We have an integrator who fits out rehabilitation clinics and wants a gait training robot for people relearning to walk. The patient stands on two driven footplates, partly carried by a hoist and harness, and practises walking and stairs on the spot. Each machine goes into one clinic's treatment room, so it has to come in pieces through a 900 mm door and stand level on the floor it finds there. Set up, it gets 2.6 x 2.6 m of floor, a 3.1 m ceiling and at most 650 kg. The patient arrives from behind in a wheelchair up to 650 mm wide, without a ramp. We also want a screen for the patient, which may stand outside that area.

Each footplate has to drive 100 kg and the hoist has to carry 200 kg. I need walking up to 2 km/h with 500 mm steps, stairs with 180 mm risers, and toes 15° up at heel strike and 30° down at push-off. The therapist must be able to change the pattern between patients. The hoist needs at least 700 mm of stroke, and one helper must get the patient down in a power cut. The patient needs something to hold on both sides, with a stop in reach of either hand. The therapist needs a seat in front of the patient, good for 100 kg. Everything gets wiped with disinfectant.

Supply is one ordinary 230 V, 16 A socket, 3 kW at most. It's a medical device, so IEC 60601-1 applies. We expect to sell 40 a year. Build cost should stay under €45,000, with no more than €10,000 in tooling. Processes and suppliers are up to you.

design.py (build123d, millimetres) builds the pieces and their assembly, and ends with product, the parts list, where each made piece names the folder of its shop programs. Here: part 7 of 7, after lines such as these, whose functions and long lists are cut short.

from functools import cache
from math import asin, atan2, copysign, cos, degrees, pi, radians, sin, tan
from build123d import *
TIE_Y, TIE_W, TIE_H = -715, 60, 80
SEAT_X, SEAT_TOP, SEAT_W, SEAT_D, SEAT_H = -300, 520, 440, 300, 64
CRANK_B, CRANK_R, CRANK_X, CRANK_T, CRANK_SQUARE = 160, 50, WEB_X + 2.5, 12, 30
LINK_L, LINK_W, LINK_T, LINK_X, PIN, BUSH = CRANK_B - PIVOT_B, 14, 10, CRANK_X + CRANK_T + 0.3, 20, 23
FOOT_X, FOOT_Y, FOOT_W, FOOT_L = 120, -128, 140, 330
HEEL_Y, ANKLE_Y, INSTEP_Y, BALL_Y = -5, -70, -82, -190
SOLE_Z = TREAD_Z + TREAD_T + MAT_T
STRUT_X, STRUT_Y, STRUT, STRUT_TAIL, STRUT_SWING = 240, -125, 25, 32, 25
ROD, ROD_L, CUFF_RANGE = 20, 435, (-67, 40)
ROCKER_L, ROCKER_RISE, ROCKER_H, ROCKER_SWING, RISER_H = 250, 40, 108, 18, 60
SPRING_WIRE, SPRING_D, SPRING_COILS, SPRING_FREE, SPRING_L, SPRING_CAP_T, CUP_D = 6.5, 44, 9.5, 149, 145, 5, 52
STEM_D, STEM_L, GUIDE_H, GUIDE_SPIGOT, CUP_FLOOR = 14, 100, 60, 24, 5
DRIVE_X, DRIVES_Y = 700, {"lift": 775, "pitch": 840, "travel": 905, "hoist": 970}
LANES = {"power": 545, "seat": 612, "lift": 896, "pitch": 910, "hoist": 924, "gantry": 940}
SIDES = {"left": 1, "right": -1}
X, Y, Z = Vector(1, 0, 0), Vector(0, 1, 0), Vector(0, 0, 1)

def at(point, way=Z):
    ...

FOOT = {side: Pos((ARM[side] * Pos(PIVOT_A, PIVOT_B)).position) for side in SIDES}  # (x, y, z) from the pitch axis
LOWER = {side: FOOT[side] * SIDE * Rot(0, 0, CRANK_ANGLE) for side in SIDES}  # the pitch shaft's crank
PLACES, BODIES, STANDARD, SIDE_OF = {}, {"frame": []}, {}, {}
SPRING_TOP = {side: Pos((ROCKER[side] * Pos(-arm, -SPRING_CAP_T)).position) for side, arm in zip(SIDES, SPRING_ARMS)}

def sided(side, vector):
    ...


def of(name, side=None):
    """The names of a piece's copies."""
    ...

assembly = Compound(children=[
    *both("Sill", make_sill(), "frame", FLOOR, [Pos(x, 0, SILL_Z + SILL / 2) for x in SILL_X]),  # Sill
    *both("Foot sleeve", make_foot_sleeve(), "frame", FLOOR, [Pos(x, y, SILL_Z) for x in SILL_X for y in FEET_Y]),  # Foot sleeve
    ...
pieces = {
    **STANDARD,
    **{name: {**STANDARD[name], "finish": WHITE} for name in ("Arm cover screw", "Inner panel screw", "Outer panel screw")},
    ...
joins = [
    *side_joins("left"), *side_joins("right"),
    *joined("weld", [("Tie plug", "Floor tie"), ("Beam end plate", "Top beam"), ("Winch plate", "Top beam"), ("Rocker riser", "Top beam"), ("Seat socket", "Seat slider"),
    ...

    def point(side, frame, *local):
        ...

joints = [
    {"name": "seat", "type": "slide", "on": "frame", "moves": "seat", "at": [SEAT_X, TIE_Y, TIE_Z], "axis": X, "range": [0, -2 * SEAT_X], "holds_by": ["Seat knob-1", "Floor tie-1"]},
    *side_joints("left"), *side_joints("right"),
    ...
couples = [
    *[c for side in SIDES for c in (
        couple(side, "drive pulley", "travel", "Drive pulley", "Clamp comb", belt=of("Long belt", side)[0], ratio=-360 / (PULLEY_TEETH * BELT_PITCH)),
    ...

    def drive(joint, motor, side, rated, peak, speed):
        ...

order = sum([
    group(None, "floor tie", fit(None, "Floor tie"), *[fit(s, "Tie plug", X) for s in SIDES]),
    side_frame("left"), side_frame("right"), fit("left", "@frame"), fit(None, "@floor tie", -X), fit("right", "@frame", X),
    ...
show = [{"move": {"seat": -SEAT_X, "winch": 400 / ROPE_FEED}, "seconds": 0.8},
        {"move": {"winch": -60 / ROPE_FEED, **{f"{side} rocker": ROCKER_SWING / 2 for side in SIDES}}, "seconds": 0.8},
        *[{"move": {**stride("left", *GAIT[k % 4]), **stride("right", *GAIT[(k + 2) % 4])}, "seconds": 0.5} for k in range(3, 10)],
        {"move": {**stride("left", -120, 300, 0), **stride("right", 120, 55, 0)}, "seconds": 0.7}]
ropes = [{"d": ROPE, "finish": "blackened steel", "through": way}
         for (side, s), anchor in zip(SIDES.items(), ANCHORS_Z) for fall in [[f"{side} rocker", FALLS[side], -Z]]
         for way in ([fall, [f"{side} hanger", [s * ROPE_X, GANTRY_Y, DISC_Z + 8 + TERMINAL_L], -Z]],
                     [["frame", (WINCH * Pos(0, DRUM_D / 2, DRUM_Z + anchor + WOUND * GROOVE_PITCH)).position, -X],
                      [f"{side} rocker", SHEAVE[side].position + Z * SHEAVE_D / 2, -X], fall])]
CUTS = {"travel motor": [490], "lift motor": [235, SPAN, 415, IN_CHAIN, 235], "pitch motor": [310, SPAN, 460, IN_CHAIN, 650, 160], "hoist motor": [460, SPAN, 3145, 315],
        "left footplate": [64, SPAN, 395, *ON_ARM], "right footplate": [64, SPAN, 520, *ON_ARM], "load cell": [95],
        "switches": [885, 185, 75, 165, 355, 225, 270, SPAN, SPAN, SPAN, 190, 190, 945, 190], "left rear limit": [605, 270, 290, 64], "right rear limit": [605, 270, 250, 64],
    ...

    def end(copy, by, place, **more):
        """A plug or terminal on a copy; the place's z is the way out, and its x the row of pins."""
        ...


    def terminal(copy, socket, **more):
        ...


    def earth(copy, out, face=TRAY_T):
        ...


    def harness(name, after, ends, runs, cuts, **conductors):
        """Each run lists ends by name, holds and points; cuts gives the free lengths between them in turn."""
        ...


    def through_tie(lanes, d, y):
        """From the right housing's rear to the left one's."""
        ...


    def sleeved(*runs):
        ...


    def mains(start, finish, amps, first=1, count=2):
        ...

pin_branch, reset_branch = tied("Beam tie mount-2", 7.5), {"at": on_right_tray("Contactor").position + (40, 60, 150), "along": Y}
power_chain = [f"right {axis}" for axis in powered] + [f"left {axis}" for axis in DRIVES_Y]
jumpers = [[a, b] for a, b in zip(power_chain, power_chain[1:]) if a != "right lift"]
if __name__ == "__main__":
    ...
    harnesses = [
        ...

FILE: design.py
        harness("drive power", "Upright cap-1",
                {"transformer": terminal("Transformer-1", "secondary"), "supply": terminal("Power supply-1", "mains"), "line": terminal("Contactor-1", "line"),
                 "load": terminal("Contactor-1", "load"), **{f"earth{k + 1}": earth(f"Earth stud-{n}", -Y) for k, n in enumerate((1, 3, 4))},
                 **{f"{side} {axis}": terminal(copy, "power", keyed="labels", fitted_in_place=True, mm2=2 * 2.5) for side in SIDES for axis, copy in zip(DRIVES_Y, of("Servo drive", side))}},
                [*sleeved(["transformer", "line"], ["transformer", "supply"], ["load", power_chain[0]], *jumpers),
                 ["supply", "earth3"], ["earth2", power_chain[0]], ["earth1", power_chain[-1]],
                 ["right lift", sided("right", (LANES["power"] - 8, 740, 150)), *through_tie(dict.fromkeys(SIDES, LANES["power"]), 7.1, TIE_Y + 4.5),
                  Vector(LANES["power"] - 8, 740, 150), "left lift"]], CUTS["drive power"],
                wires=[*mains("transformer", "line", 11.5), *mains("transformer", "supply", 1, 3), *mains("load", power_chain[0], 11.5),
                       *[wire for a, b in jumpers for wire in mains(a, b, 11.5 if a.startswith("right") else 9, count=3)],
                       *[["PE", f"earth{k}.1", f"{to}.3", "2.5 mm2 green-yellow"] for k, to in ((1, power_chain[-1]), (2, power_chain[0]), (3, "supply"))]],
                cables=[{"kind": "3x1.5 cable", "d": 7.1, "from": "right lift", "to": "left lift",
                         "cores": [["L", "1", "1", "brown", 9], ["N", "2", "2", "blue", 9], ["PE", "3", "3", "green-yellow", 0]]}]),
        harness("contactor coil", "Rear panel screw-7",
                {"relay": terminal("Safety relay-1", "out"), "coil": terminal("Contactor-1", "coil"), "mirror": terminal("Contactor-1", "mirror"),
                 "reset": end("Reset button-1", "screw", at((0, 0, -30), -Z), pitch=8)},
                [["relay", "coil"], ["relay", reset_branch], ["mirror", reset_branch], *sleeved([reset_branch, "reset"])], CUTS["contactor coil"],
                wires=[["COIL", "relay.1", "coil.1", "0.5 mm2 red", 0.13], ["GND", "relay.2", "coil.2", "0.5 mm2 blue", 0.13], ["ARM", "relay.3", "reset.1", "0.5 mm2 white", 0.02],
                       ["RESET", "reset.2", "mirror.1", "0.5 mm2 grey", 0.02], ["ARMED", "mirror.2", "relay.4", "0.5 mm2 violet", 0.02]]),
    ]

    product = {
        "name": "Gait rehabilitation training robot",
        "yearly": 40,
        "pieces": pieces,
        "bodies": BODIES,
        "joins": joins,
        "joints": joints,
        "loops": [*[{"between": [f"{side} link", f"{side} plate"], "at": point(side, LOWER, CRANK_R, 0, LINK_X + LINK_T / 2), "axis": X} for side in SIDES],
                  *[{"between": [f"{side} spring cap", "frame"], "type": "slot", "at": top.position + Z * (GUIDE_H - 3 - SPRING_L), "axis": Y, "along": Z} for side, top in SPRING_TOP.items()]],
        "couples": couples,
        "stops": [{"joint": "seat", "at": 0, "between": ["Slider cheek-2", "Seat stop screw-2"]},
                  {"joint": "seat", "at": -2 * SEAT_X, "between": ["Slider cheek-2", "Seat stop screw-1"]},
                  *[{"joint": f"{side} strut swing", "at": a, "between": of("Strut foot", side) + of("Strut fork", side)} for side in SIDES for a in (-STRUT_SWING, STRUT_SWING)],
                  *[{"joint": f"{side} cuff height", "at": z, "between": [screw, *of("Strut tube", side)]} for side in SIDES for z, screw in zip(CUFF_RANGE, of("Rod stop screw", side))],
                  *[{"joint": f"{side} rocker", "at": a, "between": [of("Sheave cheek", side)[0], base]}
                    for side, base in zip(SIDES, ("Top beam-1", "Rocker riser-1")) for a in (0, ROCKER_SWING)]],
        "springs": [{"copy": of("Relief spring", side)[0], "from": ["frame", top.position - Z * SPRING_L], "to": [f"{side} spring cap", top.position]} for side, top in SPRING_TOP.items()],
        "drives": [*[d for side in SIDES for d in (drive(f"{side} travel", "Travel", side, 570, 1200, 1500), drive(f"{side} lift", "Lift", side, 412, 1000, 150),
                                                   drive(f"{side} pitch", "Pitch", side, 240, 400, 270))],
                   drive("winch", "Hoist", None, 110, 200, 300)],
        "tools": [{"on": of("Tread mat", side)[0], "at": point(side, FOOT, FOOT_X, BALL_Y, SOLE_Z), "payload_kg": 100} for side in SIDES],
        "bends": [[brush, *of("Lift shaft", side)] for side in SIDES for brush in of("Brush strip", side)],
        "slings": [["Vest-1", "left hanger", "right hanger"], *[[*of("Energy chain", side), "frame", f"{side} carriage"] for side in SIDES]],
        "cables": ropes,
        "harnesses": harnesses,
        "order": order,
        "show": show,
        "carries": [{"on": ["Hanger-1", "Hanger-2"], "newtons": 2000}, {"on": ["Seat pad-1"], "newtons": 1000}],
        # The mass is an estimate: 485 kg for the machine and 30 kg for seat, trolley and screen.
        "spec": {"grams": 515000, "volts": 230, "watts": 2920},
    }
